Hello,

We are a start-up that sells contact-free sample handling to laboratories. We need a superconducting planar handling system: a machine on which a tray of sample vials floats and is moved in two horizontal directions. The first one goes to a pilot laboratory, whose staff will use it daily. After that we expect to sell one a year.

The floating parts get wet and are wiped down, so they may carry no motor, no bearing and no cable or hose. We need at least 1,100 mm of travel one way and 950 mm the other, and the longer way covered in 4 s from rest to rest. The carrier must hold six vials (26 mm in diameter, 100 mm long, with a 15.6 mm foot), or instead a 60 kg fixture bolted to it.

The bay is 2.7 m wide and 2.5 m deep, and its floor allows 900 kg. It is indoors, with one 230 V, 16 A socket and liquid nitrogen in the building. Spilt water must not reach live parts. The electrical equipment should follow IEC 60204-1, with a stop within reach on the left and on the right. If the power fails in mid-move, the load must stay on the machine. The laboratory will put up its own barrier to keep people away, so we don't need a cage.

Our aim is €100,000 for parts and assembly. A general machine shop that saws, mills and folds metal will build it. There is no money for moulds, dies or special profiles. The shop handles sheet up to 1.25 m wide and folds up to 1.2 m long.

Please send us a design that we can order parts from.

Kind regards

## Design

**What has to float**

I split the floating part in two. A platform over one flat field of magnets would be pinned in both directions wherever the field varies. Above a rail, a superconductor is free along the rail and held in every other direction. So a bridge runs on two rails (X), and a carriage runs on two rails on the bridge (Y).

I estimate 24 kg for the carriage and 107 kg for the bridge. With the 60 kg fixture, the carriage must lift 84 × 9.81 = 824 N and the bridge 191 × 9.81 = 1,874 N.

**Moving slides that have no plug**

A linear motor or belt could push the bridge from the deck. The carriage would then need its own drive on the bridge, and that needs a cable. Tilting the whole plate moves both slides by gravity, and both motors stay under it.

At 1.5°, covering 1.1 m takes 2√(1.1/0.257) = 4.1 s, which is too slow. At 4° it takes 2√(1.1/0.684) = 2.5 s, plus about 0.6 s for tilting. I take ±4°.

**Superconductors on the slides, magnets on the rails**

The other way round, each 1,928 mm X rail would need 54 blocks at 35.5 mm pitch, 108 in all. Four cryostats on the bridge need 32. The price aim decides this. Electric coolers would put cables on the slides, so the cryostats store liquid nitrogen.

Each X rail has two rows of NdFeB magnets, 50 mm high, against a 12 mm steel strip. Two such rails on the bridge would weigh about 97 kg in magnets alone (1,620/120.5 × 2 × 1.8 kg each). Three rows of 40 × 14 × 25 mm magnets weigh 240 × 0.105 = 25 kg for both Y rails, so the bridge gets those.

The X cryostats hover 12 mm above a 1.5 mm stainless cover. Their floor is 2.5 mm thick with 1 mm of vacuum above it, so the blocks sit 17 mm above the magnets. By estimate the bridge lifts 1,870 N at a 9.8 mm gap and the carriage 830 N at 5.3 mm.

The blocks lift only below the gap at which they were cooled. Each slide is therefore filled while standing on four plastic spacers: the bridge at a gap of 25 mm, the carriage at 11 mm, or at 26 mm for the full load.

**How long the plate must be**

The bridge's cryostats reach 312 mm each side of its middle. A travel of 1,300 mm needs 1,300 + 624 = 1,924 mm of magnets. That fits a 2,000 mm plate, and the 2.5 m bay leaves 250 mm a side for the walls. The deck is in two halves because sheet stops at 1.25 m. In steel its 8 mm would weigh 251 kg against 86 kg in aluminium, and would take the machine past 900 kg.

**One ball joint, two cylinders, two forks**

Three cylinders could carry the plate, but that is a third drive, and the plate would still need guiding sideways. I put one spherical bearing, 40 × 62 × 28 mm, under the middle. Its axis lies level, from left to right, so the loaded plate, about 5.5 kN, is a radial load. The front-to-back tilt turns about that axis, and the sideways tilt needs 4° of the 7° that the bearing swivels. Bronze sliders in two upright forks, front and rear, stop the plate from turning.

The worst tilt load is the bridge at the end of its travel: 191 × 9.81 × 0.65 = 1,218 Nm, or about 1,330 Nm with the tilted weights above the joint. A 2.3 Nm servo motor on a 5 mm pitch ball screw gives 2π × 0.85 × 2.3/0.005 = 2,460 N. On a 650 mm lever that is about 1,600 Nm. For Y about 560 Nm is needed, and the same cylinder serves.

±4° takes ±45 mm of the 100 mm stroke. There are 447 mm between the pins and the cylinder body and rod fill 359 mm of that, so the 187 mm motor stands beside the screw and drives it by a belt. Each motor has a holding brake.

**When the power fails in mid-move**

The brakes hold the plate at its slope and the slides run on. The loaded bridge arrives with 191 × 0.684 × 1.3 = 170 J. With the carriage to one side, the nearer of two shock absorbers takes 113 J, so each is rated 125 J; with only about a tenth to spare, the estimated masses must be confirmed first. The carriage brings 63 J to one of 75 J.

That absorber sits on a post. At the post's screw hole the stress is 3,000 N × 123 mm/1,725 mm³ = 214 MPa, so the post is 7075 aluminium.

The field holds the slides sideways only softly. At 4° the bridge drifts up to 131 N/65 N/mm = 2.0 mm and the carriage 57/35 = 1.6 mm. Acetal catches run 3 mm clear of the rails and touch only in a collision.

**Position, power and water**

Two laser sensors on a post of the plate measure both slides, through mirrors where needed, so nothing on the slides is wired. Their cables, and those of the cylinders, hang in loops with slack for the tilt.

Both servo controllers run on single-phase 230 V, behind a breaker with a 30 mA trip. An acrylic roof over the controls leads drips off behind them. A stop button on each side wall works a safety relay. The controller first brakes the slides by the opposite tilt and levels the plate, and 3 s after the button is pressed the relay removes the drives' torque.

**One machine a year without tooling**

The frame is 40 mm grid slotted profile, sawn and drilled in jigs. Screw heads sit in the slots, so each joint of this kind needs key holes through the neighbouring profile. Rail covers, hoods and doors are laser-cut and folded. The X rail covers come in two halves because of the 1.2 m fold limit. These sheets and the sawn ends of the wall profiles are deburred by hand.

The cryostat shells are milled from solid stainless steel and have no seam in wall or floor. Their copper tanks pass the lift to the lids through phenolic laminate struts, which conduct little heat. Magnets, superconductor blocks, bearings, ball screws, motors, controllers, sensors and absorbers are bought.

**Assembly and each start**

The floor frame, pedestal and controls come first, then the cylinders and side walls. The subframe is lowered onto the pedestal with its ball joint fitted. Deck, rails, posts, the other doors, bridge and carriage follow.

Before a run, staff level the plate, take off the hoods and jack the bridge and the carriage onto their spacers. They fill the cryostats, wait until they are cold and pull the spacers out. The doors lift off for service.

Lifting 24 kg, or 84 kg with the fixture on, by hand while spacers go in underneath can crush fingers or hurt a back. Four M8 jack screws therefore raise the carriage, one end at a time, so that its catches stay beside the rails. They go through the outer ends of the cryostat frames and stand on the outer strips of the Y rails. A spacer is held by its ear and goes in from the side, past its own 4 mm lips. The skids must rise 8 + 2 × 4 = 16 mm for that, or 23 + 8 = 31 mm for the full load, and the 110 mm screws give 110 − 59 = 51 mm. Raised clear of the rails, they would stand 51 mm above the frames, where the hoods leave 18 mm. So they come out before the hoods go on, and are kept beside the spacers behind the right front door.

**Check against the brief**

- Travel 1,100 × 950 mm: met, with 1,300 × 1,100 mm between stops and about 1,220 × 1,050 mm before a buffer is touched.
- 4 s: to be tested; estimate 3.1 s.
- 60 kg: to be tested. The fixture takes the tray's place on the carriage's two crossbars, and the four M4 threads there must hold it in a buffer's blow, 3,000 × 60/84 = 2,143 N; their pull is still to be worked out from the fixture's height. With the carriage at one end, that end of the bridge sinks to a gap of about 7.6 mm, and its skids touch at 6 mm. That is a thin margin on a calculated lift; if one measured cryostat lifts less, the bridge needs more blocks.
- Six vials: met, with ten places, 27 mm wide over 16 mm foot holes.
- No motor, bearing, cable or hose on the slides: met. Water can lie in the 0.5 mm gaps between the bare Y magnets, so these must be sealed.
- Bay 2.7 × 2.5 m: met, at 2,330 × 2,228 mm over buttons and post covers, and about 2,400 mm wide with the mains cord and its plug.
- 900 kg: met by estimate, at 750 kg, or 810 kg with the fixture; to be weighed.
- 230 V, 16 A: not yet shown. 2,000 W is 8.7 A at unity power factor, but 16 A at 0.54; the drives' power factor must be had from their maker, and the real current and the short peaks of both drives together are to be tested.
- Stops left and right: fitted, but their reach is open. They sit 670 mm behind the front, perhaps inside the barrier; the laboratory must say where that stands, or stops be added outside it.
- Spilt water: not met yet. The main switch's 230 V contacts, on the left wall beside the open gap round the plate, lie outside the roof and need a splash-proof housing.
- IEC 60204-1 and the load staying on after a power cut: to be tested.
- €100,000: not costed; quotes are needed before release. Superconductors on the slides only, standard profiles and no tooling serve it.
- Shop: sheet and folds met, at 1,000 and 1,018 mm at most. Laser cutting, turning, welding, brazing, vacuum sealing, painting and anodising need other suppliers.

Some weak points stay open. The slides have no brake of their own and the machine has no guard, so the barrier is essential. How long one filling lasts is not yet known and must be worked out from the heat leak. Changing to the full load means cooling the carriage again from the higher spacers. To free its spacers, the cold carriage must rise 8 mm above the gap at which it was cooled, and what that does to its lift is to be tested.

design.py (build123d, millimetres) builds the pieces and their assembly, and ends with product, the parts list, where each made piece names the folder of its shop programs. Its other words: bodies: what moves as one, the first standing still; joins: how the copies of a body hold; joints: a tree, each at 0 in the pose drawn; stops: copies that meet at the end of a range; loops: pins that close a linkage; couples: gears, screws, belts and cables; followers: pushed along until they touch; cables: drawn only; order: each copy with the way it comes from, and how far; show: about six seconds of the product at work; yearly: how many are made in a year; spec: the ratings, loads, sizes and flows of such a product; drives: what moves each axis; tools: tool points with their payload. Part 1 of 4:

FILE: design.py
"""Superconducting planar handling system: a bridge and a carriage hover over magnet rails on a plate that two servo cylinders tilt."""

from functools import cache
from itertools import combinations
from math import atan2, cos, degrees, radians, sin, tan
from types import SimpleNamespace

from build123d import *


# ---------------------------------------------------------------- axes; all heights hold for the level plate
PIVOT_Z = 590  # centre of the ball joint
TILT_MAX, X_TRAVEL, Y_TRAVEL = 4, 1300, 1100
FRONT_UP, RIGHT_UP, BRIDGE_Y, CARRIAGE_X = 0.8, 1.5, -512, -428

# ---------------------------------------------------------------- slotted profiles: 40 grid, slot 8, core hole for M8
GRID, SLOT_W, SLOT_LIP, SLOT_DEPTH, SLOT_ROOM = 40, 8.2, 4.5, 12.5, 20
HALF = GRID / 2
KEY_HOLE, END_THREAD, CAP_T = 7, 20, 4  # the key reaches each end screw through a hole in the other profile

# ---------------------------------------------------------------- cabinet
CABINET_W, CABINET_D, CABINET_H, BASE_Z = 2280, 2200, 820, 100
POST_X, POST_Y = CABINET_W / 2 - GRID, CABINET_D / 2 - GRID
WALL_X, WALL_Y = POST_X + HALF, POST_Y + HALF  # middle planes of the walls
LOWER_Z, RIM_Z, POST_TOP = BASE_Z + GRID, CABINET_H - GRID, CABINET_H - CAP_T
SILL_Z, LINTEL_Z = LOWER_Z + GRID, RIM_Z - GRID
FRONT_SPAN, SIDE_SPAN = 2 * (POST_X - GRID), 2 * (POST_Y - GRID)
FRONT_BAY, SIDE_BAY = FRONT_SPAN / 2 - GRID, SIDE_SPAN / 2 - GRID
COVER_Z, COVER_BULGE, COVER_EDGE, COVER_SCREWS = 24, 14, 1.5, [(HALF, 300), (-HALF, 660)]
FOOT_PLATE_T, FOOT_CORES = 20, [(HALF, HALF), (-HALF, -HALF)]
JOINER_L, JOINER_H, JOINER_T, JOINER_HOLES = 136, 36, 4, (-55, -HALF, HALF, 55)
DOOR_GAP, DOOR_T, DOOR_FACE, LOCK_INSET = 1, 2, 14, 38
CAM_T, CAM_LEAD = 7, 2  # a lock's cam turns into the slot of post or mullion, 0.6 clear of each lip
OPENING_H, DOOR_RETURN = LINTEL_Z - SILL_Z, DOOR_FACE + HALF
DOOR_H = OPENING_H - 2 * DOOR_GAP
PLUNGER = SimpleNamespace(d=12, l=16, collar=16, ball=10, out=4, x=260)  # two click into the rim's slot, and hold an unlocked door until it is pulled
PEG_X, DOOR_STOP, DOOR_STOP_X, DOOR_STOP_DROP = 380, (40, 42, 3), 260, 32  # a door stands on two pegs in the lower beam's slot and shuts against a stop
WINDOW_W, WINDOW_H, PANE_LAP, PANE_T = 528, 382, 15, 4
BUTTON_Y, BUTTON_HOLE = 670 - (SILL_Z + LINTEL_Z) / 2, 22.5  # the switches stand 670 above the floor, in the side walls
STOP_BUTTON, RESET_BUTTON, MAIN_SWITCH, RIGHT_STOP_BUTTON = [(x, BUTTON_Y) for x in (100, 200, 320, -100)]
INLET, DOOR_EARTH = (320, -190), (390, 150)
LAMP_X, LAMP_L, LAMP_Y, LAMP_SCREWS = -470, 600, -1037, (-693, -396)
HOLDER_FROM, HOLDER_TO, HOLDER_TOP, HOLDER_W, HOLDER_H, HOLDER_T, HOLDER_SCREWS = -755, -297, 806, 35, 56, 2, (-650, -350)
GIRDER_Y, CONTROL_GIRDER_Y, GIRDER_L, STUB_L = 80, -740, 2 * POST_X, POST_Y - 100  # floor frame
CHEEK_W, CHEEK_D, CHEEK_L, CHEEK_SCREW, CHEEK_GRIP = 29, 38, 360, 165, 18  # the forks that keep the plate from turning
SLIDER, SLIDER_Y, SLIDER_PLAY, GROOVE_L = (30, 40, 14), 1036, 0.08, 230
GUIDE_BALL = SimpleNamespace(bore=10, outer=19, w=9, ring_w=6, sphere=16)  # GE 10 to ISO 12240-1
GUIDE_PIN_L, GUIDE_PIN_SEAT, GUIDE_PIN_THREAD = 50, 20, 13  # shoulder screw to ISO 7379
BRACKET_Y, BRACKET_T, BRACKET_W, BRACKET_SCREW, BRACKET_STEM, BRACKET_R = 1018, 20, 150, 60, 40, 12

# ---------------------------------------------------------------- controls, on a desk that leans back behind the window
DESK_FROM, DESK_TO, DESK_Y, DESK_T, DESK_SLOPE, DESK_SCREWS = -1000, -100, -1025, 2, 45, (-800, -200)
DESK_LEG = CONTROL_GIRDER_Y + HALF + DESK_T
ROOF_FROM, ROOF_TO, ROOF_FRONT, ROOF_Z, ROOF_FALL, ROOF_T = -790, -105, -1058, 480, 4, 6  # leads what drips off the deck behind the controls
ROOF_SCREWS, ROOF_SCREW_Z = (-750, -450, -150), 360
DRIVES, DRIVE_SIZE, DRIVE_SCREW = [(-722, 235), (-622, 235)], (66, 202, 170), (18, 111)
TERMINAL, TERMINAL_SIZE, TERMINAL_SCREW = (-430, 150), (210, 107, 60), 113
CABLE_HOLES, CABLE_HOLE_D, EARTH_STUD = [(x, 65) for x, _ in DRIVES] + [(-290, 65)], 40, (-430, 400)
SADDLE, SADDLE_T, SADDLE_SCREW, DESK_SADDLE, LANE_X = (20, 14, 50), 3, 21, (-890, 320), (200, 250)  # the cables' holders
FRAME_EARTH, PLATE_SADDLE_X, CORD_OUT, PLUG_Y, PLUG_D = (-50, CONTROL_GIRDER_Y, SILL_Z), -800, 80, 760, 37
HAT_RAIL, HAT_RAIL_L, HAT_RAIL_SCREW = (-340, 310), 420, 195  # top-hat rail 35 x 7.5 to EN 60715
BOARD, BOARD_W, BOARD_H, BOARD_T, BOARD_LIFT = (-200, 150), 110, 70, 1.6, 6
BOARD_HOLES = [(x * (BOARD_W / 2 - 5), y * (BOARD_H / 2 - 5)) for x in (-1, 1) for y in (-1, 1)]
BOARD_PORTS = {"supply": (-34, 28), "safety": (-19, 28), "lamp": (-4, 28), "Y laser": (13, 28), "X laser": (33, 28), "terminal": (-20, -28)}

# ---------------------------------------------------------------- pedestal and ball joint
BASE_PLATE, BASE_SCREW, COLUMN_W, COLUMN_WALL, HEAD_PLATE, STUD_Z = (300, 540, 15), 120, 120, 6, (150, 150, 20), 520
BASE_TAIL_SCREW = 400  # the base reaches back over the floor stubs, and so takes an X buffer's blow past their end screws
BASE_Y = (BASE_TAIL_SCREW - GIRDER_Y) / 2
BASE_HOLES = [(s * x, y) for s in (-1, 1) for x, y in ((BASE_SCREW, -GIRDER_Y), (BASE_SCREW, GIRDER_Y), (GIRDER_Y, BASE_TAIL_SCREW))]
COLUMN_L = STUD_Z - HEAD_PLATE[2] - SILL_Z - BASE_PLATE[2]
# GE 40 to ISO 12240-1. Its axis lies along x, so that the 5.5 kN of the loaded plate are a radial load; it swivels 7 degrees.
BALL_BORE, BALL_OUTER, BALL_W, BALL_RING_W, BALL_SPHERE = 40, 62, 28, 22, 53
PILLOW_W, PILLOW_T, PILLOW_R, PILLOW_FOOT, PILLOW_SCREW, BOSS_D, BOSS_L, WASHER_T = 116, 20, 30, 35, 46, 46, 14, 6
PILLOW_X, STUD_HALF = BALL_W / 2 + BOSS_L + PILLOW_T / 2, BALL_W / 2 + BOSS_L + PILLOW_T
HUB_W, HUB_DOWN, HUB_SHOULDER, HUB_CLEAR, HUB_SCREW, HUB_BEVEL = 120, 44, 6, 56, 48, 24
RETAINER, RETAINER_T, RETAINER_SCREW = (88, 72), 6, (34, 24)
HUB_PLATE, HUB_PLATE_SCREW = (400, 280, 20), (170, 120)

# ---------------------------------------------------------------- tilt cylinders, along z from the lower pin
LEVER, STROKE, LEAD = 650, 100, 5
CLEVIS_BASE, PIN_HEIGHT, LUG_W, LUG_SPAN, LUG_GAP, PIN_D = (80, 200, 14), 57, 44, 50, 21.2, 16
CLEVIS_HOLES = [(x, y) for x in (-HALF, HALF) for y in (-GIRDER_Y, GIRDER_Y)]
LOWER_PIN_Z = BASE_Z - CLEVIS_BASE[2] + PIN_HEIGHT
PIN_TO_PIN = PIVOT_Z - LOWER_PIN_Z
TAIL_Z, CASE_Z, BLOCK_Z, BARREL_Z, CAP_Z, NOSE_Z = 40, 60, 100, 126, 302, 326
SPIGOT = 4  # the screw's bearing and the nose cap reach so far into the barrel, which centres both
CLAMP_GAP = 0.5  # the bearing block stands clear of the barrel, so that the tie screws clamp the bearing's outer ring
BORE_FROM, BORE_TO = BARREL_Z + SPIGOT, CAP_Z - SPIGOT
CASE_W, CASE_WALL, CASE_TOP, BELT_CENTRES, BELT_SHIFT, BLOCK_PILOT = 90, 9, 8, 80, 1.5, 46
CASE_SCREWS = [(x, y * (CASE_W - CASE_WALL) / 2) for x in (-22, 22, 100) for y in (-1, 1)]
BARREL_W, BARREL_BORE, TIE_PITCH = 65, 38, 46.5  # tie screws as ISO 15552, size 50
KEYWAY_W, KEYWAY_TO, PISTON_PLAY = 8, 22, 0.1
TIES = [(x * TIE_PITCH / 2, y * TIE_PITCH / 2) for x in (-1, 1) for y in (-1, 1)]
MOTOR_W, MOTOR_L, MOTOR_PILOT, MOTOR_PCD, MOTOR_FLANGE = 70, 187, 60, 75, 9  # servo flange size 70
THRUST_D, THRUST_W, PULLEY_Z, PULLEY_D = 42, 25, 68, 37
END_RING, SWITCH_TRIP, SWITCH_BACK = 6, 47.5, 0.8  # the switches trip at 4.2 degrees, the rubber rings meet at 4.4
NUT_Z, NUT_D, NUT_L, PISTON_L, ROD_D, ROD_THREAD, ROD_THREAD_L = BORE_FROM + END_RING + STROKE / 2, 32.5, 30, 26, 28, 26, 12
ROD_Z, ROD_TOP, ROD_BORE, ROD_BORE_L = NUT_Z + NUT_L + PISTON_L, PIN_TO_PIN - 48, 17, 115
BUSH_D, BUSH_L, WIPER_D, WIPER_L, SWITCH_Z = 32, 20, 36, 5, (NUT_Z + NUT_L - SWITCH_TRIP, ROD_Z + SWITCH_TRIP)
MOTOR_NM, MOTOR_RPM, THRUST_MAX = 2.3, 3600, 5000

# ---------------------------------------------------------------- plate and X rails
PLATE_W, DECK_Z, DECK_T, SEAM = 2000, 735, 8, 0.5
FRAME_Z = DECK_Z - DECK_T - GRID  # middle of the subframe
UNDER_Z, RAIL_X, CROSS_Y, END_Y = FRAME_Z - GRID, 900, 100, 978
UPRIGHT_X, UPRIGHT_TOP, UPRIGHT_FOOT, FOOT_Y = 760, 1136, (48, 160, 20), 918
UPRIGHT_Y = 926
FOOT_SCREWS = (852, 874, END_Y)  # the inner two share a buffer's blow, 3.0 kN at most on a slot nut
CROSS_L, SPINE_L = 2 * (RAIL_X - GRID), END_Y - HALF - CROSS_Y - GRID
DECK_SCREWS = [(RAIL_X + HALF * (-1) ** k, s * y) for k, y in enumerate((180, 520, 870)) for s in (-1, 1)]
X_MAGNET, X_MAGNETS, POLE_T, EDGE_POLE_T, MAGNET_GAP = (40, 120, 50), 16, 12, 3, 0.5  # like poles face the centre strip
CARRIER_L, CARRIER_W, CARRIER_H, CARRIER_WALL = 1994, 200, 60, 6  # box tube
CARRIER_SCREWS, POLE_SCREWS = [(x, y) for x in (-86, 86) for y in (-880, -300, 300, 880)], (-880, -440, 0, 440, 880)
ROW_L, ROW_X, STACK_X = X_MAGNETS * (X_MAGNET[1] + MAGNET_GAP), (POLE_T + X_MAGNET[0]) / 2, POLE_T / 2 + X_MAGNET[0] + EDGE_POLE_T
ANGLE_W, ANGLE_T, ANGLE_HOLE, ANGLE_SCREW, ANGLE_SCREWS = 30, 5, 7.5, 19, [260 * k - 910 for k in range(8)]  # its holes take up the stack's tolerances
ROW_STOP, ROW_STOP_SCREW, ROW_PUSH_Z = (100, 30, 35), 40, 22
SKIN_T = 1.5
COVER_H = CARRIER_H + X_MAGNET[2] + SKIN_T
RAIL_TOP = DECK_Z + COVER_H
COVER_LINE = [(111, 10), (111, 68), (94, COVER_H), (-72, COVER_H), (-101, 62), (-101, 4)]  # outward from the rail's middle, up from the deck
SKIRT_X, SKIRT_SCREW_Z, SKIRT_SCREWS = COVER_LINE[-1][0], 50, (50, 800, 965)
LIP_X, LIP_W, LIP_H, LIP_SCREW_Z = 5, 110, 52, 88
UPRIGHT_Z, PAD, PAD_SCREW = DECK_Z + UPRIGHT_FOOT[2], (64, 160, 15), 60
BLOCK, BLOCK_DROP, BLOCK_SCREW_DROP, BUFFER_OUT, BLOCK_GRIP = (36, 40, 56), 33, 21, 20, 18
# Shock absorbers: thread, stroke, body, rod and cap. They are sized for a power cut at 4 degrees with 60 kg on the 24 kg carriage and the 107 kg bridge:
X_BUFFER = SimpleNamespace(m=20, stroke=40, l=115, rod=6, cap=(17, 12), joules=125)
Y_BUFFER = SimpleNamespace(m=16, stroke=25, l=85, rod=5, cap=(12, 8), joules=75)
BUFFER_KINDS = {"X": X_BUFFER, "Y": Y_BUFFER, "Left Y": Y_BUFFER}
SENSOR, SENSOR_PLATE, SENSOR_SCREW = (36, 78, 60), (80, 86, 5), (28, 20)
SOCKET, SOCKET_L = Vector(-SENSOR[1] / 2, -18, SENSOR[0] / 2), 22
ELBOW_OUT, ELBOW_L, ELBOW_DROP = 15, 26, 20  # the lower laser's plug is angled, and leads its cable to the left and down, clear of the lamp
ELBOW, ELBOW_WAY = SOCKET - Vector(ELBOW_OUT, 0, 0), Vector(0, -sin(radians(ELBOW_DROP)), -cos(radians(ELBOW_DROP)))
# The upper laser looks down into a mirror, and so along the plate at the front Y rail's end. The lower one looks along the plate
# into a mirror under the bridge
X_LASER_Z, X_BEAM_Z, Y_LASER_Z, LENS_X, PRISM = 1088, 996, 884, 18, 25
MOUNT_W, MOUNT_SCREW = 26, 13
LENS_Z, MOUNT_BACK = SENSOR[0] - MOUNT_W / 2, PRISM / 2 + MOUNT_SCREW

# ---------------------------------------------------------------- cryostats: outside, floor, lid, blocks
# Each block lies across its rail's pole. The lift is calculated, not measured, for blocks that give 190 N at 8 mm in the size 90 x 35 x 15:
#   bridge, cooled at a gap of 25: 1370 N at a gap of 12, 1870 N at 9.8; 65 N/mm sideways.
#   carriage, cooled at 11: its own weight at 7; cooled at 26 for the full load: 830 N at 5.3; 35 N/mm sideways.
LARGE = SimpleNamespace(l=306, w=112, h=60, floor=2.5, lid=10, block=(35, 90, 15), blocks=8, screw=5, fixing=(70, 50), neck=95, vent=0, fill=-22, valve=-95, name="Large")
SMALL = SimpleNamespace(l=184, w=86, h=42, floor=2, lid=9, block=(32, 64, 13), blocks=5, screw=4, fixing=(62, 36), neck=58, vent=14, fill=-14, valve=-60, name="Small")
SHELL_WALL, BEVEL, VACUUM, FLOOR_GAP, LID_GAP, COPPER_T = 3, 8, 4, 1, 3, 2
TUBE_D, TUBE_WALL, SLEEVE_D, SLEEVE_BORE, SLEEVE_L, SLEEVE_SEAT, SLEEVE_LAND = 5, 0.3, 7.5, 6.5, 30, 4, 3
TANK_R, BATH_R, BATH_FILLET, RIB_W, RIB_GAP, DUCT_W, DUCT_H, WRAP_T, WRAP_FLOOR = 6, 28, 5.5, 9, 18, 5, 3, 2, 0.5
STRUT_D, STRUT_WALL, STRUT_SOCKET, STRUT_DEPTH, STRUT_SEAT, STRUT_RELIEF = 8, 0.5, 4, 7.5, 2, 11
STRUT_SLIDE = 1  # each way; the farthest strut moves 0.72 as the copper shrinks

# ---------------------------------------------------------------- bridge and Y rails
X_GAP, Y_GAP, RAIL_Y, LARGE_Y = 12, 7, 175, LARGE.l / 2 + 6
X_SINK, Y_SINK = 6, 4  # a warm slide sinks so far onto its skids, which hang lower than its hoods
END_PLATE, END_PLATE_Z = (150, 660, 15), RAIL_TOP + X_GAP + LARGE.h
BEAM_L, BEAM_W, BEAM_H, BEAM_WALL, BEAM_SCREWS = 1920, 80, 40, 6, (850, 945)
BEAM_Z = END_PLATE_Z + END_PLATE[2]
BEAM_MID, BEAM_TOP = BEAM_Z + BEAM_H / 2, BEAM_Z + BEAM_H
X_BUFFER_Z = BEAM_MID + 12  # the X buffers' caps meet the beams' solid wall, above the access holes
BLOCK_SCREW_Z = X_BUFFER_Z - BLOCK_SCREW_DROP
MEMBER_X, MEMBER_L, MEMBER_GROOVE, ANGLE_WALL = 720, 2 * RAIL_Y - BEAM_W, (8, 4), 5
DOWEL_D, DOWEL_L, DOWELS = 8, 20, [(12, 8), (-12, -8)]  # they take the 195 Nm of a Y buffer's blow at each end of a cross member
DOWEL_SLIP = 8.1  # they are pressed into the cross member, and slip into the beam's holes, which are reamed to this size
Y_MAGNET, Y_MAGNETS, BED_T, STRIP_T = (40, 14, 25), 40, 14, 10  # three rows: the outer two are magnetised toward the middle one, and that upward
Y_RAIL_L, BED_W, Y_RAIL_H = Y_MAGNETS * (Y_MAGNET[0] + MAGNET_GAP), 3 * Y_MAGNET[1] + 2 * MAGNET_GAP, BED_T + Y_MAGNET[2]
STRIP_H = Y_RAIL_H + 1  # the skids land on the strips, never on the magnets
STRIP_SCREWS, BED_SCREWS = [792 - 153 * k for k in range(11)], (-690, -385, -80, 80, 385, 690)
BRIDGE_SKID, SKID_Y, SKID_SCREW = (100, 14, LARGE.h + X_GAP - X_SINK), 320, 35
BRIDGE_HOOD, BRIDGE_HOOD_X, HOOD_STUD_X = (665, 202, 119), 913, 908
STOP_POST, POST_SCREW_Z = (30, 25, 166), 28
MIRROR_X, HANGER_D = -(UPRIGHT_X - HALF - SENSOR_PLATE[2] - LENS_Z), 20
# The field alone cannot hold a slide sideways when the other one meets a buffer. Four catches on each run clear of its rails, and then
# take 5 kN (bridge) or 4 kN (carriage) apiece, so that no slide shifts more than 9
CATCH_T, CATCH_PLAY = 25, 3
BRIDGE_NOSE, BRIDGE_CATCH_Y, BRIDGE_CATCH_SCREWS = RAIL_X + SKIRT_X - CATCH_PLAY, 24, (735, 793)
CARRIAGE_NOSE, CATCH_DROP, CATCH_LUG, CATCH_HEAD, CARRIAGE_CATCH_SCREWS = RAIL_Y - BED_W / 2 - STRIP_T - CATCH_PLAY, 88, 28, 10, (80, 114)

# ---------------------------------------------------------------- carriage
CRYO_Z = BEAM_TOP + Y_RAIL_H + Y_GAP
FRAME, FRAME_WINDOW, WINDOW_X, CROSSBAR_X = (246, 94, 15), (58, 58), 66, 125
LEG_X, LEG_SCREW, LEG_HEAD, SKID_T = 104, 26, 8, 9
SKID_GAP = STRIP_H - Y_RAIL_H + Y_SINK
LEG = (12, 72, SMALL.h + Y_GAP - SKID_GAP - SKID_T)
CROSSBAR, CROSSBAR_SCREWS = (54, 424, 16), [(-15, 22), (15, 22), (0, -24)]
CROSSBAR_Z = CRYO_Z + SMALL.h + FRAME[2]
CROSSBAR_TOP, TIE_Y, TIE_W, TIE_L = CROSSBAR_Z + CROSSBAR[2], 94, 20, 2 * CROSSBAR_X - CROSSBAR[0]
TRAY, TRAY_NOTCH, TRAY_SCREW, TRAY_PITCH = (230, 190, 10), (148, 62), (105, 77), (36.5, 37)
LOWER_TRAY, SPACER_D, SPACER_WALL, SPACER_L, SPACER_AT = (230, 140, 10), 12, 3, 40, (106, 60)
KEEL_T, KEEL_FOOT, KEEL_TARGET, KEEL_SCREWS = 3, 50, 70, (16, 40)
HANGER_Y = MOUNT_BACK - TIE_Y
RING_T, CARRIAGE_HOOD = 2, (500, 100, 77)
VIAL_D, VIAL_L, VIAL_CAP = 26, 92, (29, 14)

# ---------------------------------------------------------------- cooling: each slide is filled while it stands on four spacers
# Jack screws lift one end of a slide at a time. In use the spacers and the carriage's four jack screws are stowed behind the right front door.
JACK_L, JACK_TIP = 110, LARGE.h + 3
CARRIAGE_JACK, JACKS_STOWED = (116, (BED_W + STRIP_T) / 2), [609 + 22 * k for k in range(4)]  # they stand on the Y rails' outer strips, just outside the skids
SHIM_T, SHIM_LIP, SHIM_WALL, SHIM_EAR, SHIM_PLAY = 12, 4, 12, 28, 0.2
COVER_SEAT = [top[0] + (low[0] - top[0]) * SHIM_LIP / (top[1] - low[1]) for top, low in (COVER_LINE[3:5], COVER_LINE[2:0:-1])]
RAIL_SEAT = [-BED_W / 2 - STRIP_T, BED_W / 2 + STRIP_T]
SHIMS = {"Bridge spacer": SimpleNamespace(web=25 - X_GAP + X_SINK, seat=COVER_SEAT, skid=BRIDGE_SKID[0], stowed=400),
         "Carriage spacer": SimpleNamespace(web=11 - Y_GAP + Y_SINK, seat=RAIL_SEAT, skid=LEG[1], stowed=700),
         "Load spacer": SimpleNamespace(web=26 - Y_GAP + Y_SINK, seat=RAIL_SEAT, skid=LEG[1], stowed=860)}

# ---------------------------------------------------------------- screws: pitch, clearance hole, counterbore
METRIC = {3: (0.5, 3.4, 6.5), 4: (0.7, 4.5, 8), 5: (0.8, 5.5, 10), 6: (1, 6.6, 11), 8: (1.25, 9, 14), 10: (1.5, 11, 18), 12: (1.75, 13.5, 20), 16: (2, 17.5, 26)}
WASHER_M6, WASHER_M8 = (6.4, 12, 1.6), (8.4, 16, 1.6)
RIGHT, BACK, UP = Vector(1, 0, 0), Vector(0, 1, 0), Vector(0, 0, 1)
LEFT, FRONT, DOWN = -RIGHT, -BACK, -UP
STANDS, HANGS, SIDES = (Align.CENTER, Align.CENTER, Align.MIN), (Align.CENTER, Align.CENTER, Align.MAX), (-1, 1)
LEAD_IN = 0.5
EDGE_BREAK, LEAST_EDGE = 0.3, 10  # on the cut edges that a hand meets; those of a corner relief are shorter
HOLE_TABLE, SEAT_TABLE, GROOVE_TABLE = [], [], []  # the drilled and tapped holes, the chamfered seats and the grooves of the piece in hand
AS_CUT = []  # the sheet in hand, before its edges are broken


# ================================================================ features
def at(point, z_dir=UP, x_dir=None):
    return Location(Plane(origin=point, x_dir=x_dir, z_dir=z_dir))


def corners(x, y, z=0):
    return [(i * x, j * y, z) for i in SIDES for j in SIDES]


def circle_of(count, d, z=0, start=45, x=0):
    return [(x + d / 2 * cos(radians(start + 360 * k / count)), d / 2 * sin(radians(start + 360 * k / count)), z) for k in range(count)]


def outline(points):
    """A half section of radii and heights, to revolve about z."""
    return Face(Wire.make_polygon([(r, 0, z) for r, z in points]))


def sink(points, along, wall, **entry):
    cutter = Solid.revolve(outline([(0, 0), *[(r, -z) for r, z in wall]]), 360, Axis.Z)
    with Locations(*[at(p, -along) for p in points]):
        add(cutter, mode=Mode.SUBTRACT)
    HOLE_TABLE.extend({"at": tuple(Vector(p)), "along": tuple(along), **entry} for p in points)


def drill(points, along, d, depth, counterbore=None, countersink=0, blind=False, ream=False):
    """Plain holes; a blind one has a flat floor, unless it is reamed. counterbore: diameter and depth."""
    mouth = [(d / 2, 0)]
    if counterbore:
        mouth = [(counterbore[0] / 2, 0), (counterbore[0] / 2, counterbore[1]), (d / 2, counterbore[1])]
    if countersink:
        mouth = [(countersink / 2, 0), (d / 2, (countersink - d) / 2)]
    sink(points, along, [*mouth, (d / 2, depth), (0, depth + 0.3 * d * (blind and ream))], d=d, depth=depth, counterbore=counterbore, countersink=countersink, blind=blind, ream=ream)


def clear(points, along, m, depth, head=0):
    """Clearance holes for screws of size m; head: the depth of their counterbores."""
    drill(points, along, METRIC[m][1], depth, counterbore=(METRIC[m][2], head) if head else None)


def tap(points, along, m, depth, blind=0, pitch=None, flat=False):
    """Tapped holes, drawn at the major diameter; blind: the depth of the tap drill, to its point unless flat."""
    pitch = pitch or METRIC[m][0]
    core = round(m - pitch + 0.01, 1)
    floor = [(core / 2, depth), (core / 2, blind), (0, blind + (0 if flat else 0.3 * core))] if blind else [(0, depth)]
    sink(points, along, [(m / 2, 0), (m / 2, depth), *floor], d=core, depth=blind or depth, tap=m, tap_depth=depth, pitch=pitch, blind=bool(blind), flat=flat)


def lead_in(point, along, d):
    """The chamfer at the mouth of a bored seat."""
    with Locations(at(point, along)):
        Cone(d / 2 + LEAD_IN, d / 2 - LEAD_IN, 2 * LEAD_IN, align=STANDS, mode=Mode.SUBTRACT)
    SEAT_TABLE.append({"at": point, "along": along, "d": d, "chamfer": LEAD_IN})


def groove(start, end, along, width, depth):
    """A straight cut with round ends, as an end mill of its width leaves it."""
    start, end = Vector(start), Vector(end)
    with BuildSketch(Plane((start + end) / 2, end - start, along)) as plan:
        SlotCenterToCenter((end - start).length, width)
    extrude(plan.sketch, depth, dir=along, mode=Mode.SUBTRACT)
    GROOVE_TABLE.append({"ends": (start, end), "along": along, "width": width, "depth": depth})


def break_edges(sheet):
    """Bevels the outline and the windows of a sheet, on both of its sides."""
    AS_CUT.append(sheet.part)
    rims = [(edge, face.normal_at(edge @ 0.5)) for face in sheet.faces() for edge in face.edges() if edge.length > LEAST_EDGE and not edge.is_closed]
    chamfer([a for (a, m), (b, n) in combinations(rims, 2) if a.is_same(b) and abs(m.dot(n)) < 0.01], EDGE_BREAK)


def break_ends(bar, axis):
    """Bevels both sawn ends of a bar or tube that stand free."""
    ends = bar.faces().filter_by(axis).sort_by(axis)
    chamfer(ends[0].edges() + ends[-1].edges(), EDGE_BREAK)


def break_skin(profile):
    """Bevels both sawn ends of a wall profile's closed face; the rest of each end butts against its neighbour."""
    chamfer(profile.edges().filter_by(Axis.Y).group_by(Axis.X)[-1], EDGE_BREAK)


def bent_section(line, t, plane):
    """Sheet that lies to the left of a line of corners, bent at an inner radius of t."""
    line = [Vector(p) for p in line]
    lefts = [UP.cross(b - a).normalized() for a, b in zip(line, line[1:])]
    pairs = list(zip([lefts[0], *lefts], [*lefts, lefts[-1]]))
    other = [p + (a + b) * (t / (1 + a.dot(b))) for p, (a, b) in zip(line, pairs)]
    with BuildSketch() as section:
        with BuildLine():
            Polyline(*line, *reversed(other), close=True)
        make_face()
        for p, q, (a, b) in list(zip(line, other, pairs))[1:-1]:
            outer, inner = (p, q) if a.cross(b).Z > 0 else (q, p)
            fillet(section.vertices().sort_by_distance(outer)[0], 2 * t)
            fillet(section.vertices().sort_by_distance(inner)[0], t)
    return plane * section.sketch


HALF_ROOM = [(-SLOT_LIP, SLOT_ROOM / 2), (-7, SLOT_ROOM / 2), (-SLOT_DEPTH, 4.5)]
T_ROOM = [*HALF_ROOM, *[(x, -y) for x, y in reversed(HALF_ROOM)]]  # a slot's room, behind its lips


@cache
def slotted_section(wide, high, closed=False):
    """A profile of wide x high cells; closed: the slots of its +x face have a skin."""
    web = [(16.5, 6.5), (11, 6.5), (4.5, 12.5), (-4.5, 12.5), (-11, 6.5), (-16.5, 6.5)]
    xs, ys = ([GRID * (k - (n - 1) / 2) for k in range(n)] for n in (wide, high))
    mouths = [Location((s * wide * HALF, y), 90 - 90 * s) for s in SIDES for y in ys] + [Location((x, s * high * HALF), 90 * s) for s in SIDES for x in xs]
    with BuildSketch() as section:
        RectangleRounded(wide * GRID, high * GRID, 3)
        with GridLocations(GRID, GRID, wide, high):
            Circle(6.8 / 2, mode=Mode.SUBTRACT)
        with Locations(*mouths):
            Polygon(*T_ROOM, align=None, mode=Mode.SUBTRACT)
        with Locations(*[m for m in mouths if not (closed and m.position.X == wide * HALF)]):
            Rectangle(2 * SLOT_LIP + 2, SLOT_W, mode=Mode.SUBTRACT)
        if high > 1:
            with Locations(*[Location((x, 0)) for x in xs], *[Location((0, y), 90) for y in ys if wide > 1]):
                Polygon(*web, *[(-x, -y) for x, y in web], align=None, mode=Mode.SUBTRACT)
        if wide > 1:
            Rectangle(26, 26, mode=Mode.SUBTRACT)
    return section.sketch


def cores(wide, high, z):
    return [(GRID * (i - (wide - 1) / 2), GRID * (j - (high - 1) / 2), z) for i in range(wide) for j in range(high)]


def tap_ends(wide, high, length, ends=SIDES):
    for s in ends:
        tap(cores(wide, high, s * length / 2), DOWN * s, 8, END_THREAD)


def key_holes(stations, wide=1, countersink=0):
    """Through a lying profile, for the end screws of those that butt against its side."""
    drill([(wide * HALF, y, z) for z in stations for y in (-HALF, HALF)], LEFT, KEY_HOLE, wide * GRID, countersink=countersink)


# ================================================================ cabinet; profiles lie along z, about their middle
def make_corner_post():
    with BuildPart() as post:
        extrude(slotted_section(2, 2), POST_TOP - BASE_Z)
        rows = [z + s * HALF - BASE_Z for z in (LOWER_Z, RIM_Z) for s in SIDES]
        drill([(-GRID, -HALF, z) for z in rows] + [(-GRID, -x, z - BASE_Z) for x, z in COVER_SCREWS], RIGHT, KEY_HOLE, 2 * GRID)
        drill([(-HALF, -GRID, z) for z in rows] + [(x, -GRID, z - BASE_Z) for x, z in COVER_SCREWS], BACK, KEY_HOLE, 2 * GRID)
        tap([(x, y, 0) for x, y in FOOT_CORES], UP, 8, END_THREAD)
    return post.part


def segment_section():
    with BuildSketch() as section:
        with BuildLine():
            Polyline((-GRID, -COVER_EDGE), (-GRID, 0), (GRID, 0), (GRID, -COVER_EDGE))
            ThreePointArc((GRID, -COVER_EDGE), (0, -COVER_BULGE), (-GRID, -COVER_EDGE))
        make_face()
    return section.sketch


def make_post_cover():
    with BuildPart() as cover:
        extrude(segment_section(), POST_TOP - COVER_Z, dir=UP)
        tap([(x, 0, z - COVER_Z) for x, z in COVER_SCREWS], FRONT, 6, 7, blind=8.5)
    return cover.part


def make_cover_cap():
    with BuildPart() as cap:
        extrude(segment_section(), CAP_T, dir=UP)
    return cap.part


def make_foot_plate():
    with BuildPart() as plate:
        Box(2 * GRID, 2 * GRID, FOOT_PLATE_T, align=HANGS)
        clear([(x, y, 0) for x, y in FOOT_CORES], DOWN, 8, FOOT_PLATE_T)
        tap([(0, 0, 0)], DOWN, 16, FOOT_PLATE_T)
    return plate.part


def make_centre_foot_plate():  # under the pedestal
    with BuildPart() as plate:
        Box(*CLEVIS_BASE[:2], FOOT_PLATE_T, align=HANGS)
        clear([(x, y, 0) for x, y in CLEVIS_HOLES], DOWN, 8, FOOT_PLATE_T)
        tap([(0, 0, 0)], DOWN, 16, FOOT_PLATE_T)
    return plate.part


def lower_beam(length, girders):
    with BuildPart() as beam:
        extrude(slotted_section(1, 2, True), length / 2, both=True)
        break_skin(beam)
        drill([(0, GRID, z) for z in (-HALF, HALF)], FRONT, KEY_HOLE, 2 * GRID)
        if girders:
            key_holes(girders, countersink=KEY_HOLE + 2 * EDGE_BREAK)
        tap_ends(1, 2, length)
    return beam.part


def make_front_beam():
    return lower_beam(FRONT_SPAN, ())


def make_rear_beam():
    return lower_beam(FRONT_SPAN, (-GIRDER_Y, GIRDER_Y))


def make_side_beam():
    return lower_beam(SIDE_SPAN, (CONTROL_GIRDER_Y, -GIRDER_Y, GIRDER_Y))


def wall_profile(length):
    with BuildPart() as profile:
        extrude(slotted_section(1, 2, True), length / 2, both=True)
        break_skin(profile)
        tap_ends(1, 2, length, ends=(1,))
    return profile.part


def make_long_rim():
    return wall_profile(FRONT_BAY)


def make_side_rim():
    return wall_profile(SIDE_BAY)


def make_mullion():
    return wall_profile(POST_TOP - SILL_Z)


def make_floor_girder():
    with BuildPart() as girder:
        extrude(slotted_section(1, 2), GIRDER_L / 2, both=True)
        key_holes((-GIRDER_Y, GIRDER_Y))
        tap_ends(1, 2, GIRDER_L)
    return girder.part


def make_floor_stub():
    with BuildPart() as stub:
        extrude(slotted_section(1, 2), STUB_L / 2, both=True)
        tap_ends(1, 2, STUB_L)
    return stub.part


def make_joining_plate():
    with BuildPart() as plate:
        with BuildSketch():
            RectangleRounded(JOINER_L, JOINER_H, 3)
            with Locations(*[(x, 0) for x in JOINER_HOLES]):
                Circle(METRIC[6][1] / 2, mode=Mode.SUBTRACT)
        extrude(amount=JOINER_T)
    return plate.part


def tray_section(high):
    """The face lies on z = 0; the returns at top and bottom point inward, up z."""
    return bent_section([(-high / 2, DOOR_RETURN), (-high / 2, 0), (high / 2, 0), (high / 2, DOOR_RETURN)], DOOR_T, Plane.YZ)


def door(bay, window=False):
    with BuildPart() as sheet:
        extrude(tray_section(DOOR_H), bay / 2 - DOOR_GAP, both=True)
        with BuildSketch():
            with GridLocations(bay - 2 * LOCK_INSET, 0, 2, 1):
                Circle(16.3 / 2)
            if window:
                RectangleRounded(WINDOW_W, WINDOW_H, 12)
        extrude(amount=DOOR_T, mode=Mode.SUBTRACT)
        clear([(s * PEG_X, -DOOR_H / 2, DOOR_FACE) for s in SIDES], BACK, 4, DOOR_T)
        drill([(s * PLUNGER.x, DOOR_H / 2, DOOR_FACE) for s in SIDES], FRONT, PLUNGER.d + 0.3, DOOR_T)
        break_edges(sheet)
    return sheet.part


def panel(buttons, mains=False):
    """It carries wiring, so it has no locks: it is screwed to beam and rim from inside."""
    with BuildPart() as sheet:
        extrude(tray_section(OPENING_H), SIDE_BAY / 2 - DOOR_GAP, both=True)
        for t in SIDES:
            clear([(s * PEG_X, t * OPENING_H / 2, DOOR_FACE) for s in SIDES], FRONT * t, 6, DOOR_T)
        drill([(*p, 0) for p in buttons], UP, BUTTON_HOLE, DOOR_T)
        if mains:
            drill([(*INLET, 0)], UP, 16.3, DOOR_T)
            clear([(*DOOR_EARTH, 0)], UP, 5, DOOR_T)
        break_edges(sheet)
    return sheet.part


def make_door():
    return door(FRONT_BAY)


def make_window_door():
    return door(FRONT_BAY, window=True)


def make_side_door():
    return door(SIDE_BAY)


def make_switch_door():
    return panel((STOP_BUTTON, RESET_BUTTON, MAIN_SWITCH), mains=True)


def make_button_door():
    return panel((RIGHT_STOP_BUTTON,))


def make_door_stop():
    w, high, thick = DOOR_STOP
    with BuildPart() as stop:
        with BuildSketch():
            with Locations((0, high / 2 - DOOR_STOP_DROP)):
                RectangleRounded(w, high, 3)
        extrude(amount=thick)
        clear([(0, 0, thick)], DOWN, 6, thick)
    return stop.part


def make_window_pane():
    with BuildPart() as pane:
        with BuildSketch():
            RectangleRounded(WINDOW_W + 2 * PANE_LAP, WINDOW_H + 2 * PANE_LAP, 12 + PANE_LAP)
        extrude(amount=PANE_T)
    return pane.part


def make_lamp_holder():
    """Drawn from the top of its face on the rim."""
    with BuildPart() as holder:
        line = [(HOLDER_W, 0), (0, 0), (0, -HOLDER_H)]
        extrude(bent_section(line, HOLDER_T, Plane.YZ.offset(HOLDER_FROM)), HOLDER_TO - HOLDER_FROM, dir=RIGHT)
        clear([(x, 0, RIM_Z - HALF - HOLDER_TOP) for x in HOLDER_SCREWS], BACK, 6, HOLDER_T)
        clear([(x, LAMP_Y + POST_Y, 0) for x in LAMP_SCREWS], DOWN, 4, HOLDER_T)
    return holder.part


DESK = Location((0, DESK_Y, BASE_Z), (DESK_SLOPE, 0, 0))


def make_mounting_plate():
    """Its front flange lies under the front beam, its leg behind a floor girder."""
    on_desk = lambda points: [(DESK * Pos(x, y)).position for x, y in points]
    into = (DESK * Pos(DOWN)).position - DESK.position
    with BuildPart() as plate:
        line = [(DESK_LEG, LOWER_Z), (DESK_LEG, BASE_Z + (DESK_LEG - DESK_Y) * tan(radians(DESK_SLOPE))), (DESK_Y, BASE_Z), (-WALL_Y - 15, BASE_Z)]
        extrude(bent_section(line, DESK_T, Plane.YZ.offset(DESK_FROM)), DESK_TO - DESK_FROM, dir=RIGHT)
        clear([(x, -WALL_Y, BASE_Z) for x in DESK_SCREWS], DOWN, 6, DESK_T)
        clear([(x, DESK_LEG, LOWER_Z + HALF) for x in DESK_SCREWS], FRONT, 6, DESK_T)
        drill(on_desk(CABLE_HOLES), into, CABLE_HOLE_D, DESK_T)
        drill(on_desk([(BOARD[0] + x, BOARD[1] + y) for x, y in BOARD_HOLES]), into, 4.2, DESK_T, ream=True)  # for M3 press-in standoffs
        drill(on_desk(desk_screws()), into, 5.4, DESK_T, ream=True)  # for M4 press-in nuts
        drill([(x, DESK_LEG, ROOF_SCREW_Z) for x in ROOF_SCREWS], FRONT, 5.4, DESK_T, ream=True)
        break_edges(plate)
    return plate.part


def make_drip_roof():  # clear, so that the lamp still lights the controls
    back = DESK_LEG + ROOF_T
    with BuildPart() as roof:
        line = [(back, ROOF_SCREW_Z - 20), (back, ROOF_Z), (ROOF_FRONT, ROOF_Z + (back - ROOF_FRONT) * tan(radians(ROOF_FALL)))]
        extrude(bent_section(line, ROOF_T, Plane.YZ.offset(ROOF_FROM)), ROOF_TO - ROOF_FROM, dir=RIGHT)
        drill([(x, back, ROOF_SCREW_Z) for x in ROOF_SCREWS], FRONT, 5, ROOF_T)
    return roof.part


def desk_screws():
    return ([(x + s * DRIVE_SCREW[0], y + s * DRIVE_SCREW[1]) for x, y in DRIVES for s in SIDES] + [(TERMINAL[0] + s * TERMINAL_SCREW, TERMINAL[1]) for s in SIDES]
            + [(HAT_RAIL[0] + s * HAT_RAIL_SCREW, HAT_RAIL[1]) for s in SIDES] + [EARTH_STUD, (DESK_SADDLE[0] - SADDLE_SCREW, DESK_SADDLE[1])])


def make_interface_board():
    with BuildPart() as board:
        with BuildSketch():
            Rectangle(BOARD_W, BOARD_H)
            with Locations(*BOARD_HOLES):
                Circle(3.2 / 2, mode=Mode.SUBTRACT)
        extrude(amount=BOARD_T)
    return board.part


def make_guide_cheek():
    """The slider runs in the groove of its -x face."""
    with BuildPart() as cheek:
        Box(CHEEK_W, CHEEK_L, CHEEK_D, align=(Align.MAX, Align.CENTER, Align.MIN))
        with BuildSketch(Plane.YZ.offset(SLIDER[0] / 2 + SLIDER_PLAY - GRID)):
            with Locations((0, POST_Y - SLIDER_Y)):
                SlotOverall(GROOVE_L, SLIDER[2] + 2 * SLIDER_PLAY)
        extrude(amount=-CHEEK_W, mode=Mode.SUBTRACT)
        clear([(-HALF, s * CHEEK_SCREW, CHEEK_D) for s in SIDES], DOWN, 6, CHEEK_D, head=CHEEK_D - CHEEK_GRIP)
    return cheek.part


def make_guide_slider():
    with BuildPart() as slider:
        Box(*SLIDER)
        with Locations((0, 0, SLIDER[2] / 2)):
            CounterBoreHole(GUIDE_BALL.sphere / 2 + 0.5, GUIDE_BALL.outer / 2, (SLIDER[2] + GUIDE_BALL.ring_w) / 2)
        lead_in((0, 0, SLIDER[2] / 2), DOWN, GUIDE_BALL.outer)
    return slider.part


# ================================================================ pedestal and ball joint
def make_pedestal_base():
    with BuildPart() as plate:
        with BuildSketch():
            with Locations((0, BASE_Y)):
                RectangleRounded(*BASE_PLATE[:2], 10)
            Circle(30, mode=Mode.SUBTRACT)  # vents the column
        extrude(amount=BASE_PLATE[2])
        clear([(x, y, BASE_PLATE[2]) for x, y in BASE_HOLES], DOWN, 8, BASE_PLATE[2])
    return plate.part


def make_pedestal_column():
    with BuildPart() as column:
        with BuildSketch():
            RectangleRounded(COLUMN_W, COLUMN_W, 2 * COLUMN_WALL)
            RectangleRounded(COLUMN_W - 2 * COLUMN_WALL, COLUMN_W - 2 * COLUMN_WALL, COLUMN_WALL, mode=Mode.SUBTRACT)
        extrude(amount=COLUMN_L)
    return column.part


def make_pedestal_head():
    with BuildPart() as plate:
        with BuildSketch():
            RectangleRounded(*HEAD_PLATE[:2], 10)
        extrude(amount=-HEAD_PLATE[2])
        tap(corners(PILLOW_X, PILLOW_SCREW), DOWN, 10, HEAD_PLATE[2])
    return plate.part


def make_pivot_cheek():
    """The stud lies along z, and y is up; its boss bears on the ball's inner ring."""
    drop, top = PIVOT_Z - STUD_Z, BOSS_L + PILLOW_T
    with BuildPart() as cheek:
        with BuildSketch(Plane.XY.offset(BOSS_L)) as plan:
            with Locations((0, -drop)):
                Rectangle(PILLOW_W, PILLOW_FOOT, align=(Align.CENTER, Align.MIN))
                Rectangle(2 * PILLOW_R, drop, align=(Align.CENTER, Align.MIN))
            Circle(PILLOW_R)
            fillet(plan.vertices().sort_by_distance((0, PILLOW_FOOT - drop))[:2], 6.5)
        extrude(amount=PILLOW_T)
        Cylinder(BOSS_D / 2, BOSS_L, align=STANDS)
        Cylinder(BALL_BORE / 2, top, align=STANDS, mode=Mode.SUBTRACT)
        lead_in((0, 0, top), DOWN, BALL_BORE)
        clear([(s * PILLOW_SCREW, PILLOW_FOOT - drop, top - PILLOW_T / 2) for s in SIDES], FRONT, 10, PILLOW_FOOT)
    return cheek.part


STUD_R, STUD_END = (BALL_BORE - 0.01) / 2, STUD_HALF - 0.5  # short of the cheeks, so that the washers draw them against the ring


def stud_end(s):
    return [(STUD_R - 1, s * STUD_END), (STUD_R, s * (STUD_END - 1))]


def make_ball_stud():
    """From ground bar."""
    with BuildPart() as stud:
        revolve(outline([(0, -STUD_END), *stud_end(-1), *reversed(stud_end(1)), (0, STUD_END)]), Axis.Z)
        for s in SIDES:
            tap([(0, 0, s * STUD_END)], DOWN * s, 12, 28, blind=34)
    return stud.part


def make_stud_washer():
    with BuildPart() as washer:
        with BuildSketch():
            Circle(50 / 2)
            Circle(METRIC[12][1] / 2, mode=Mode.SUBTRACT)
        extrude(amount=WASHER_T)
    return washer.part


HUB_TOP = UNDER_Z - HUB_PLATE[2] - PIVOT_Z


def make_hub():
    """The eye that holds the ball's outer ring, whose axis is z; y is up."""
    face = BALL_RING_W / 2
    with BuildPart() as hub:
        with BuildSketch(Plane.XY.offset(face)) as plan:
            with Locations((0, HUB_TOP)):
                Rectangle(HUB_W, HUB_TOP + HUB_DOWN, align=(Align.CENTER, Align.MAX))
            chamfer(plan.vertices().group_by(Axis.Y)[0], HUB_BEVEL)
        extrude(amount=-BALL_RING_W - HUB_SHOULDER)
        with Locations((0, 0, face)):
            CounterBoreHole(HUB_CLEAR / 2, BALL_OUTER / 2, BALL_RING_W)
        lead_in((0, 0, face), DOWN, BALL_OUTER)
        tap(corners(*RETAINER_SCREW, face), DOWN, 6, 13, blind=17)
        tap([(s * HUB_SCREW, HUB_TOP, -HUB_SHOULDER / 2) for s in SIDES], FRONT, 12, 24, blind=28)
    return hub.part


def make_retainer():
    with BuildPart() as ring:
        with BuildSketch():
            RectangleRounded(*RETAINER, 6)
            Circle((HUB_CLEAR + 1) / 2, mode=Mode.SUBTRACT)
        extrude(amount=RETAINER_T)
        clear(corners(*RETAINER_SCREW, RETAINER_T), DOWN, 6, RETAINER_T)
    return ring.part


def make_hub_plate():
    with BuildPart() as plate:
        with BuildSketch():
            RectangleRounded(*HUB_PLATE[:2], 10)
        extrude(amount=-HUB_PLATE[2])
        clear(corners(*HUB_PLATE_SCREW), DOWN, 8, HUB_PLATE[2])
        clear([(-HUB_SHOULDER / 2, s * HUB_SCREW, 0) for s in SIDES], DOWN, 12, HUB_PLATE[2])
        drill(corners(PILLOW_X, PILLOW_SCREW), DOWN, 22, HUB_PLATE[2])  # the cheeks' screws go in through these
    return plate.part


# ================================================================ tilt cylinder
def make_clevis():
    with BuildPart() as clevis:
        with BuildSketch():
            RectangleRounded(*CLEVIS_BASE[:2], 8)
        extrude(amount=CLEVIS_BASE[2])
        with BuildSketch():
            with GridLocations((LUG_SPAN + LUG_GAP) / 2, 0, 2, 1):
                RectangleRounded((LUG_SPAN - LUG_GAP) / 2, LUG_W, 1.5)
        extrude(amount=PIN_HEIGHT + 16)
        clear([(x, y, CLEVIS_BASE[2]) for x, y in CLEVIS_HOLES], DOWN, 8, CLEVIS_BASE[2])
        drill([(-LUG_SPAN / 2, 0, PIN_HEIGHT)], RIGHT, PIN_D, LUG_SPAN, countersink=PIN_D + 2 * LEAD_IN, ream=True)
    return clevis.part


CLIP_GROOVE, CLIP_Z, CLIP_W, PIN_L = 12, LUG_SPAN + 0.2, 1.35, LUG_SPAN + 6  # groove for a DIN 6799 clip
PIN_R = (PIN_D - 0.04) / 2
PIN_HEAD, PIN_SHANK = [(10.5, -4), (11, -3.5)], [(PIN_R - 1, PIN_L), (PIN_R, PIN_L - 1), (PIN_R, 0), (11, 0)]

def make_clevis_pin():
    with BuildPart() as pin:
        revolve(outline([(0, PIN_HEAD[0][1]), *PIN_HEAD, *reversed(PIN_SHANK), (0, PIN_L)]), Axis.Z)
        revolve(outline([(CLIP_GROOVE / 2, CLIP_Z), (PIN_R, CLIP_Z), (PIN_R, CLIP_Z + CLIP_W), (CLIP_GROOVE / 2, CLIP_Z + CLIP_W)]), Axis.Z, mode=Mode.SUBTRACT)
    return pin.part


def case_section(inset=0):
    with BuildSketch() as section:
        with Locations((BELT_CENTRES / 2, 0)):
            RectangleRounded(BELT_CENTRES + CASE_W - 2 * inset, CASE_W - 2 * inset, 6.5 if inset else 8)
    return section.sketch


def make_tail_cover():
    thick = CASE_Z - TAIL_Z
    with BuildPart() as cover:
        extrude(case_section(), thick)
        clear([(x, y, thick) for x, y in CASE_SCREWS], DOWN, 5, thick)
        tap([(0, 0, thick)], DOWN, 16, thick)
    return cover.part


def make_belt_case():
    high = BLOCK_Z - CASE_Z
    with BuildPart() as case:
        extrude(case_section(), high)
        extrude(case_section(CASE_WALL), high - CASE_TOP, mode=Mode.SUBTRACT)
        with BuildSketch(Plane.XY.offset(high)):
            Circle(BLOCK_PILOT / 2)
            with Locations((BELT_CENTRES, 0)):
                SlotCenterToCenter(2 * BELT_SHIFT, MOTOR_PILOT + 0.1)  # the motor shifts to tighten the belt
        extrude(amount=-CASE_TOP, mode=Mode.SUBTRACT)
        lead_in((0, 0, high), DOWN, BLOCK_PILOT)
        clear([(x, y, high) for x, y in TIES], DOWN, 6, CASE_TOP)
        drill(circle_of(4, MOTOR_PCD, high, x=BELT_CENTRES), DOWN, 7.5, CASE_TOP)
        tap([(x, y, 0) for x, y in CASE_SCREWS], UP, 5, 12, blind=15)
    return case.part


def make_bearing_block():
    high = BARREL_Z - CLAMP_GAP - BLOCK_Z
    with BuildPart() as block:
        with BuildSketch():
            RectangleRounded(BARREL_W, BARREL_W, 6)
        extrude(amount=high)
        Cylinder((BLOCK_PILOT - 0.1) / 2, 3, align=HANGS)
        with Locations((0, 0, high)):
            CounterBoreHole(34 / 2, THRUST_D / 2, THRUST_W - SPIGOT - CLAMP_GAP)
        lead_in((0, 0, high), DOWN, THRUST_D)
        clear([(x, y, high) for x, y in TIES], DOWN, 6, high)
    return block.part


def make_barrel():
    """From square bar. The piston's whole way is bored in one setting; the seat for the screw's bearing is clocked to it."""
    length, wall = CAP_Z - BARREL_Z, (BARREL_W - BARREL_BORE) / 2 + 1
    with BuildPart() as barrel:
        Box(BARREL_W, BARREL_W, length, align=STANDS)
        with Locations(at((0, 0, 0), DOWN)):
            CounterBoreHole(BARREL_BORE / 2, THRUST_D / 2, SPIGOT)
        Box(KEYWAY_TO, KEYWAY_W, length, align=(Align.MIN, Align.CENTER, Align.MIN), mode=Mode.SUBTRACT)
        tap([(x, y, 0) for x, y in TIES], UP, 6, 18, blind=21)
        tap([(x, y, length) for x, y in TIES], DOWN, 6, 18, blind=21)
        tap([(-BARREL_W / 2, 0, z - BARREL_Z) for z in SWITCH_Z], RIGHT, 8, wall, pitch=1)
        drill([(0, -BARREL_W / 2, SPIGOT + 2 * END_RING)], BACK, 3, wall)  # breather
    return barrel.part


def make_nose_cap():
    high = NOSE_Z - CAP_Z
    with BuildPart() as cap:
        with BuildSketch():
            RectangleRounded(BARREL_W, BARREL_W, 6)
        extrude(amount=high)
        Cylinder((BARREL_BORE - 0.04) / 2, SPIGOT, align=HANGS)
        with Locations(at((0, 0, -SPIGOT), DOWN)):
            CounterBoreHole((ROD_D + 1) / 2, BUSH_D / 2, BUSH_L)
        with Locations((0, 0, high)):
            Cylinder(WIPER_D / 2, WIPER_L, align=HANGS, mode=Mode.SUBTRACT)
        lead_in((0, 0, -SPIGOT), UP, BUSH_D)
        lead_in((0, 0, high), DOWN, WIPER_D)
        clear([(x, y, high) for x, y in TIES], DOWN, 6, high)
    return cap.part


def make_piston():
    """Its tongue runs in the barrel's keyway, so that the ball nut cannot turn."""
    tongue, relief = KEYWAY_W - PISTON_PLAY, 3.5
    with BuildPart() as piston:
        with BuildSketch():
            Circle(BARREL_BORE / 2 - PISTON_PLAY)
            Rectangle(KEYWAY_TO - 0.5, tongue, align=(Align.MIN, Align.CENTER))
            with Locations(*[(BARREL_BORE / 2 - 0.5, s * (tongue / 2 + relief)) for s in SIDES]):
                Circle(relief, mode=Mode.SUBTRACT)
        extrude(amount=PISTON_L)
        tap([(0, 0, PISTON_L)], DOWN, ROD_THREAD, PISTON_L, pitch=1.5)
    return piston.part


ROD_L, ROD_RELIEF = ROD_TOP - ROD_Z, (ROD_THREAD - 2.4, 3)
ROD_SPIGOT = [(ROD_THREAD / 2 - 1, -ROD_THREAD_L), (ROD_THREAD / 2, 1 - ROD_THREAD_L), (ROD_THREAD / 2, 0), (ROD_D / 2, 0)]
ROD_NOSE = [(ROD_D / 2 - 1, ROD_L), (ROD_D / 2, ROD_L - 1)]


def make_piston_rod():
    """From ground bar. Its short hollow thread bears seven times the peak thrust."""
    thread, relief = ROD_THREAD / 2, ROD_RELIEF[0] / 2
    with BuildPart() as rod:
        revolve(outline([(0, -ROD_THREAD_L), *ROD_SPIGOT, *reversed(ROD_NOSE), (0, ROD_L)]), Axis.Z)
        revolve(outline([(relief, -ROD_RELIEF[1]), (thread, -ROD_RELIEF[1]), (thread, 0), (relief, 0)]), Axis.Z, mode=Mode.SUBTRACT)
        floor = ROD_BORE_L - ROD_THREAD_L
        revolve(outline([(0, -ROD_THREAD_L), (ROD_BORE / 2, -ROD_THREAD_L), (ROD_BORE / 2, floor), (0, floor + 0.3 * ROD_BORE)]), Axis.Z, mode=Mode.SUBTRACT)  # room for the screw
        tap([(0, 0, ROD_L)], DOWN, 16, 24, blind=30)
    return rod.part


# ================================================================ plate
def make_side_girder():
    with BuildPart() as girder:
        extrude(slotted_section(2, 2), END_Y + HALF, both=True)
        key_holes([s * y for s in SIDES for y in (CROSS_Y - HALF, CROSS_Y + HALF, END_Y)], wide=2)
    return girder.part


def make_cross_girder():
    with BuildPart() as girder:
        extrude(slotted_section(2, 2), CROSS_L / 2, both=True)
        key_holes((-UPRIGHT_X, -HALF, HALF, UPRIGHT_X), wide=2)
        tap_ends(2, 2, CROSS_L)
    return girder.part


def make_end_member():
    with BuildPart() as member:
        extrude(slotted_section(1, 2), CROSS_L / 2, both=True)
        key_holes((-UPRIGHT_X, -HALF, HALF, UPRIGHT_X))
        tap_ends(1, 2, CROSS_L)
    return member.part


def make_spine():
    with BuildPart() as spine:
        extrude(slotted_section(2, 2), SPINE_L / 2, both=True)
        tap_ends(2, 2, SPINE_L)
    return spine.part


def make_stringer():  # takes an upright's foot when the bridge runs into its buffer
    with BuildPart() as stringer:
        extrude(slotted_section(1, 2), SPINE_L / 2, both=True)
        tap_ends(1, 2, SPINE_L)
    return stringer.part


def make_guide_bracket():
    """The pin's shank sits in a bored seat, which takes the bending when the carriage runs into its buffer; its thread only holds it in."""
    mouth = Vector(0, BRACKET_Y - END_Y, PIVOT_Z - UNDER_Z)
    with BuildPart() as bracket:
        with BuildSketch(Plane.XZ.offset(HALF)) as plan:
            Rectangle(BRACKET_W, BRACKET_T, align=(Align.CENTER, Align.MAX))
            Rectangle(BRACKET_STEM, BRACKET_STEM / 2 - mouth.Z, align=(Align.CENTER, Align.MAX))
            fillet(plan.vertices().sort_by_distance((0, -BRACKET_T))[:2], BRACKET_R)
        extrude(amount=-HALF - mouth.Y)
        with Locations(at(mouth, FRONT)):
            Cylinder(GUIDE_BALL.bore / 2, GUIDE_PIN_SEAT, align=STANDS, mode=Mode.SUBTRACT)
        lead_in(mouth, FRONT, GUIDE_BALL.bore)
        tap([mouth + FRONT * GUIDE_PIN_SEAT], FRONT, 8, GUIDE_PIN_THREAD + 2, blind=GUIDE_PIN_THREAD + 6)
        clear([(s * BRACKET_SCREW, 0, 0) for s in SIDES], DOWN, 8, BRACKET_T)
    return bracket.part


def make_deck_half():
    with BuildPart() as deck:
        with Locations((SEAM, 0, 0)):
            Box(PLATE_W / 2 - SEAM, PLATE_W, DECK_T, align=(Align.MIN, Align.CENTER, Align.MAX))
        drill([(x, y, 0) for x, y in DECK_SCREWS], DOWN, METRIC[8][1], DECK_T, countersink=17.92)  # under the rail
        tap([(RAIL_X + x, y, 0) for x, y in CARRIER_SCREWS], DOWN, 8, DECK_T)
        tap([(UPRIGHT_X, s * PAD_SCREW, 0) for s in SIDES], DOWN, 6, DECK_T)
        clear([(UPRIGHT_X, s * y, 0) for s in SIDES for y in FOOT_SCREWS], DOWN, 8, DECK_T)
        break_edges(deck)
    return deck.part


ROW_STOP_Y = PLATE_W / 2 - SKIN_T - ROW_STOP[1] / 2
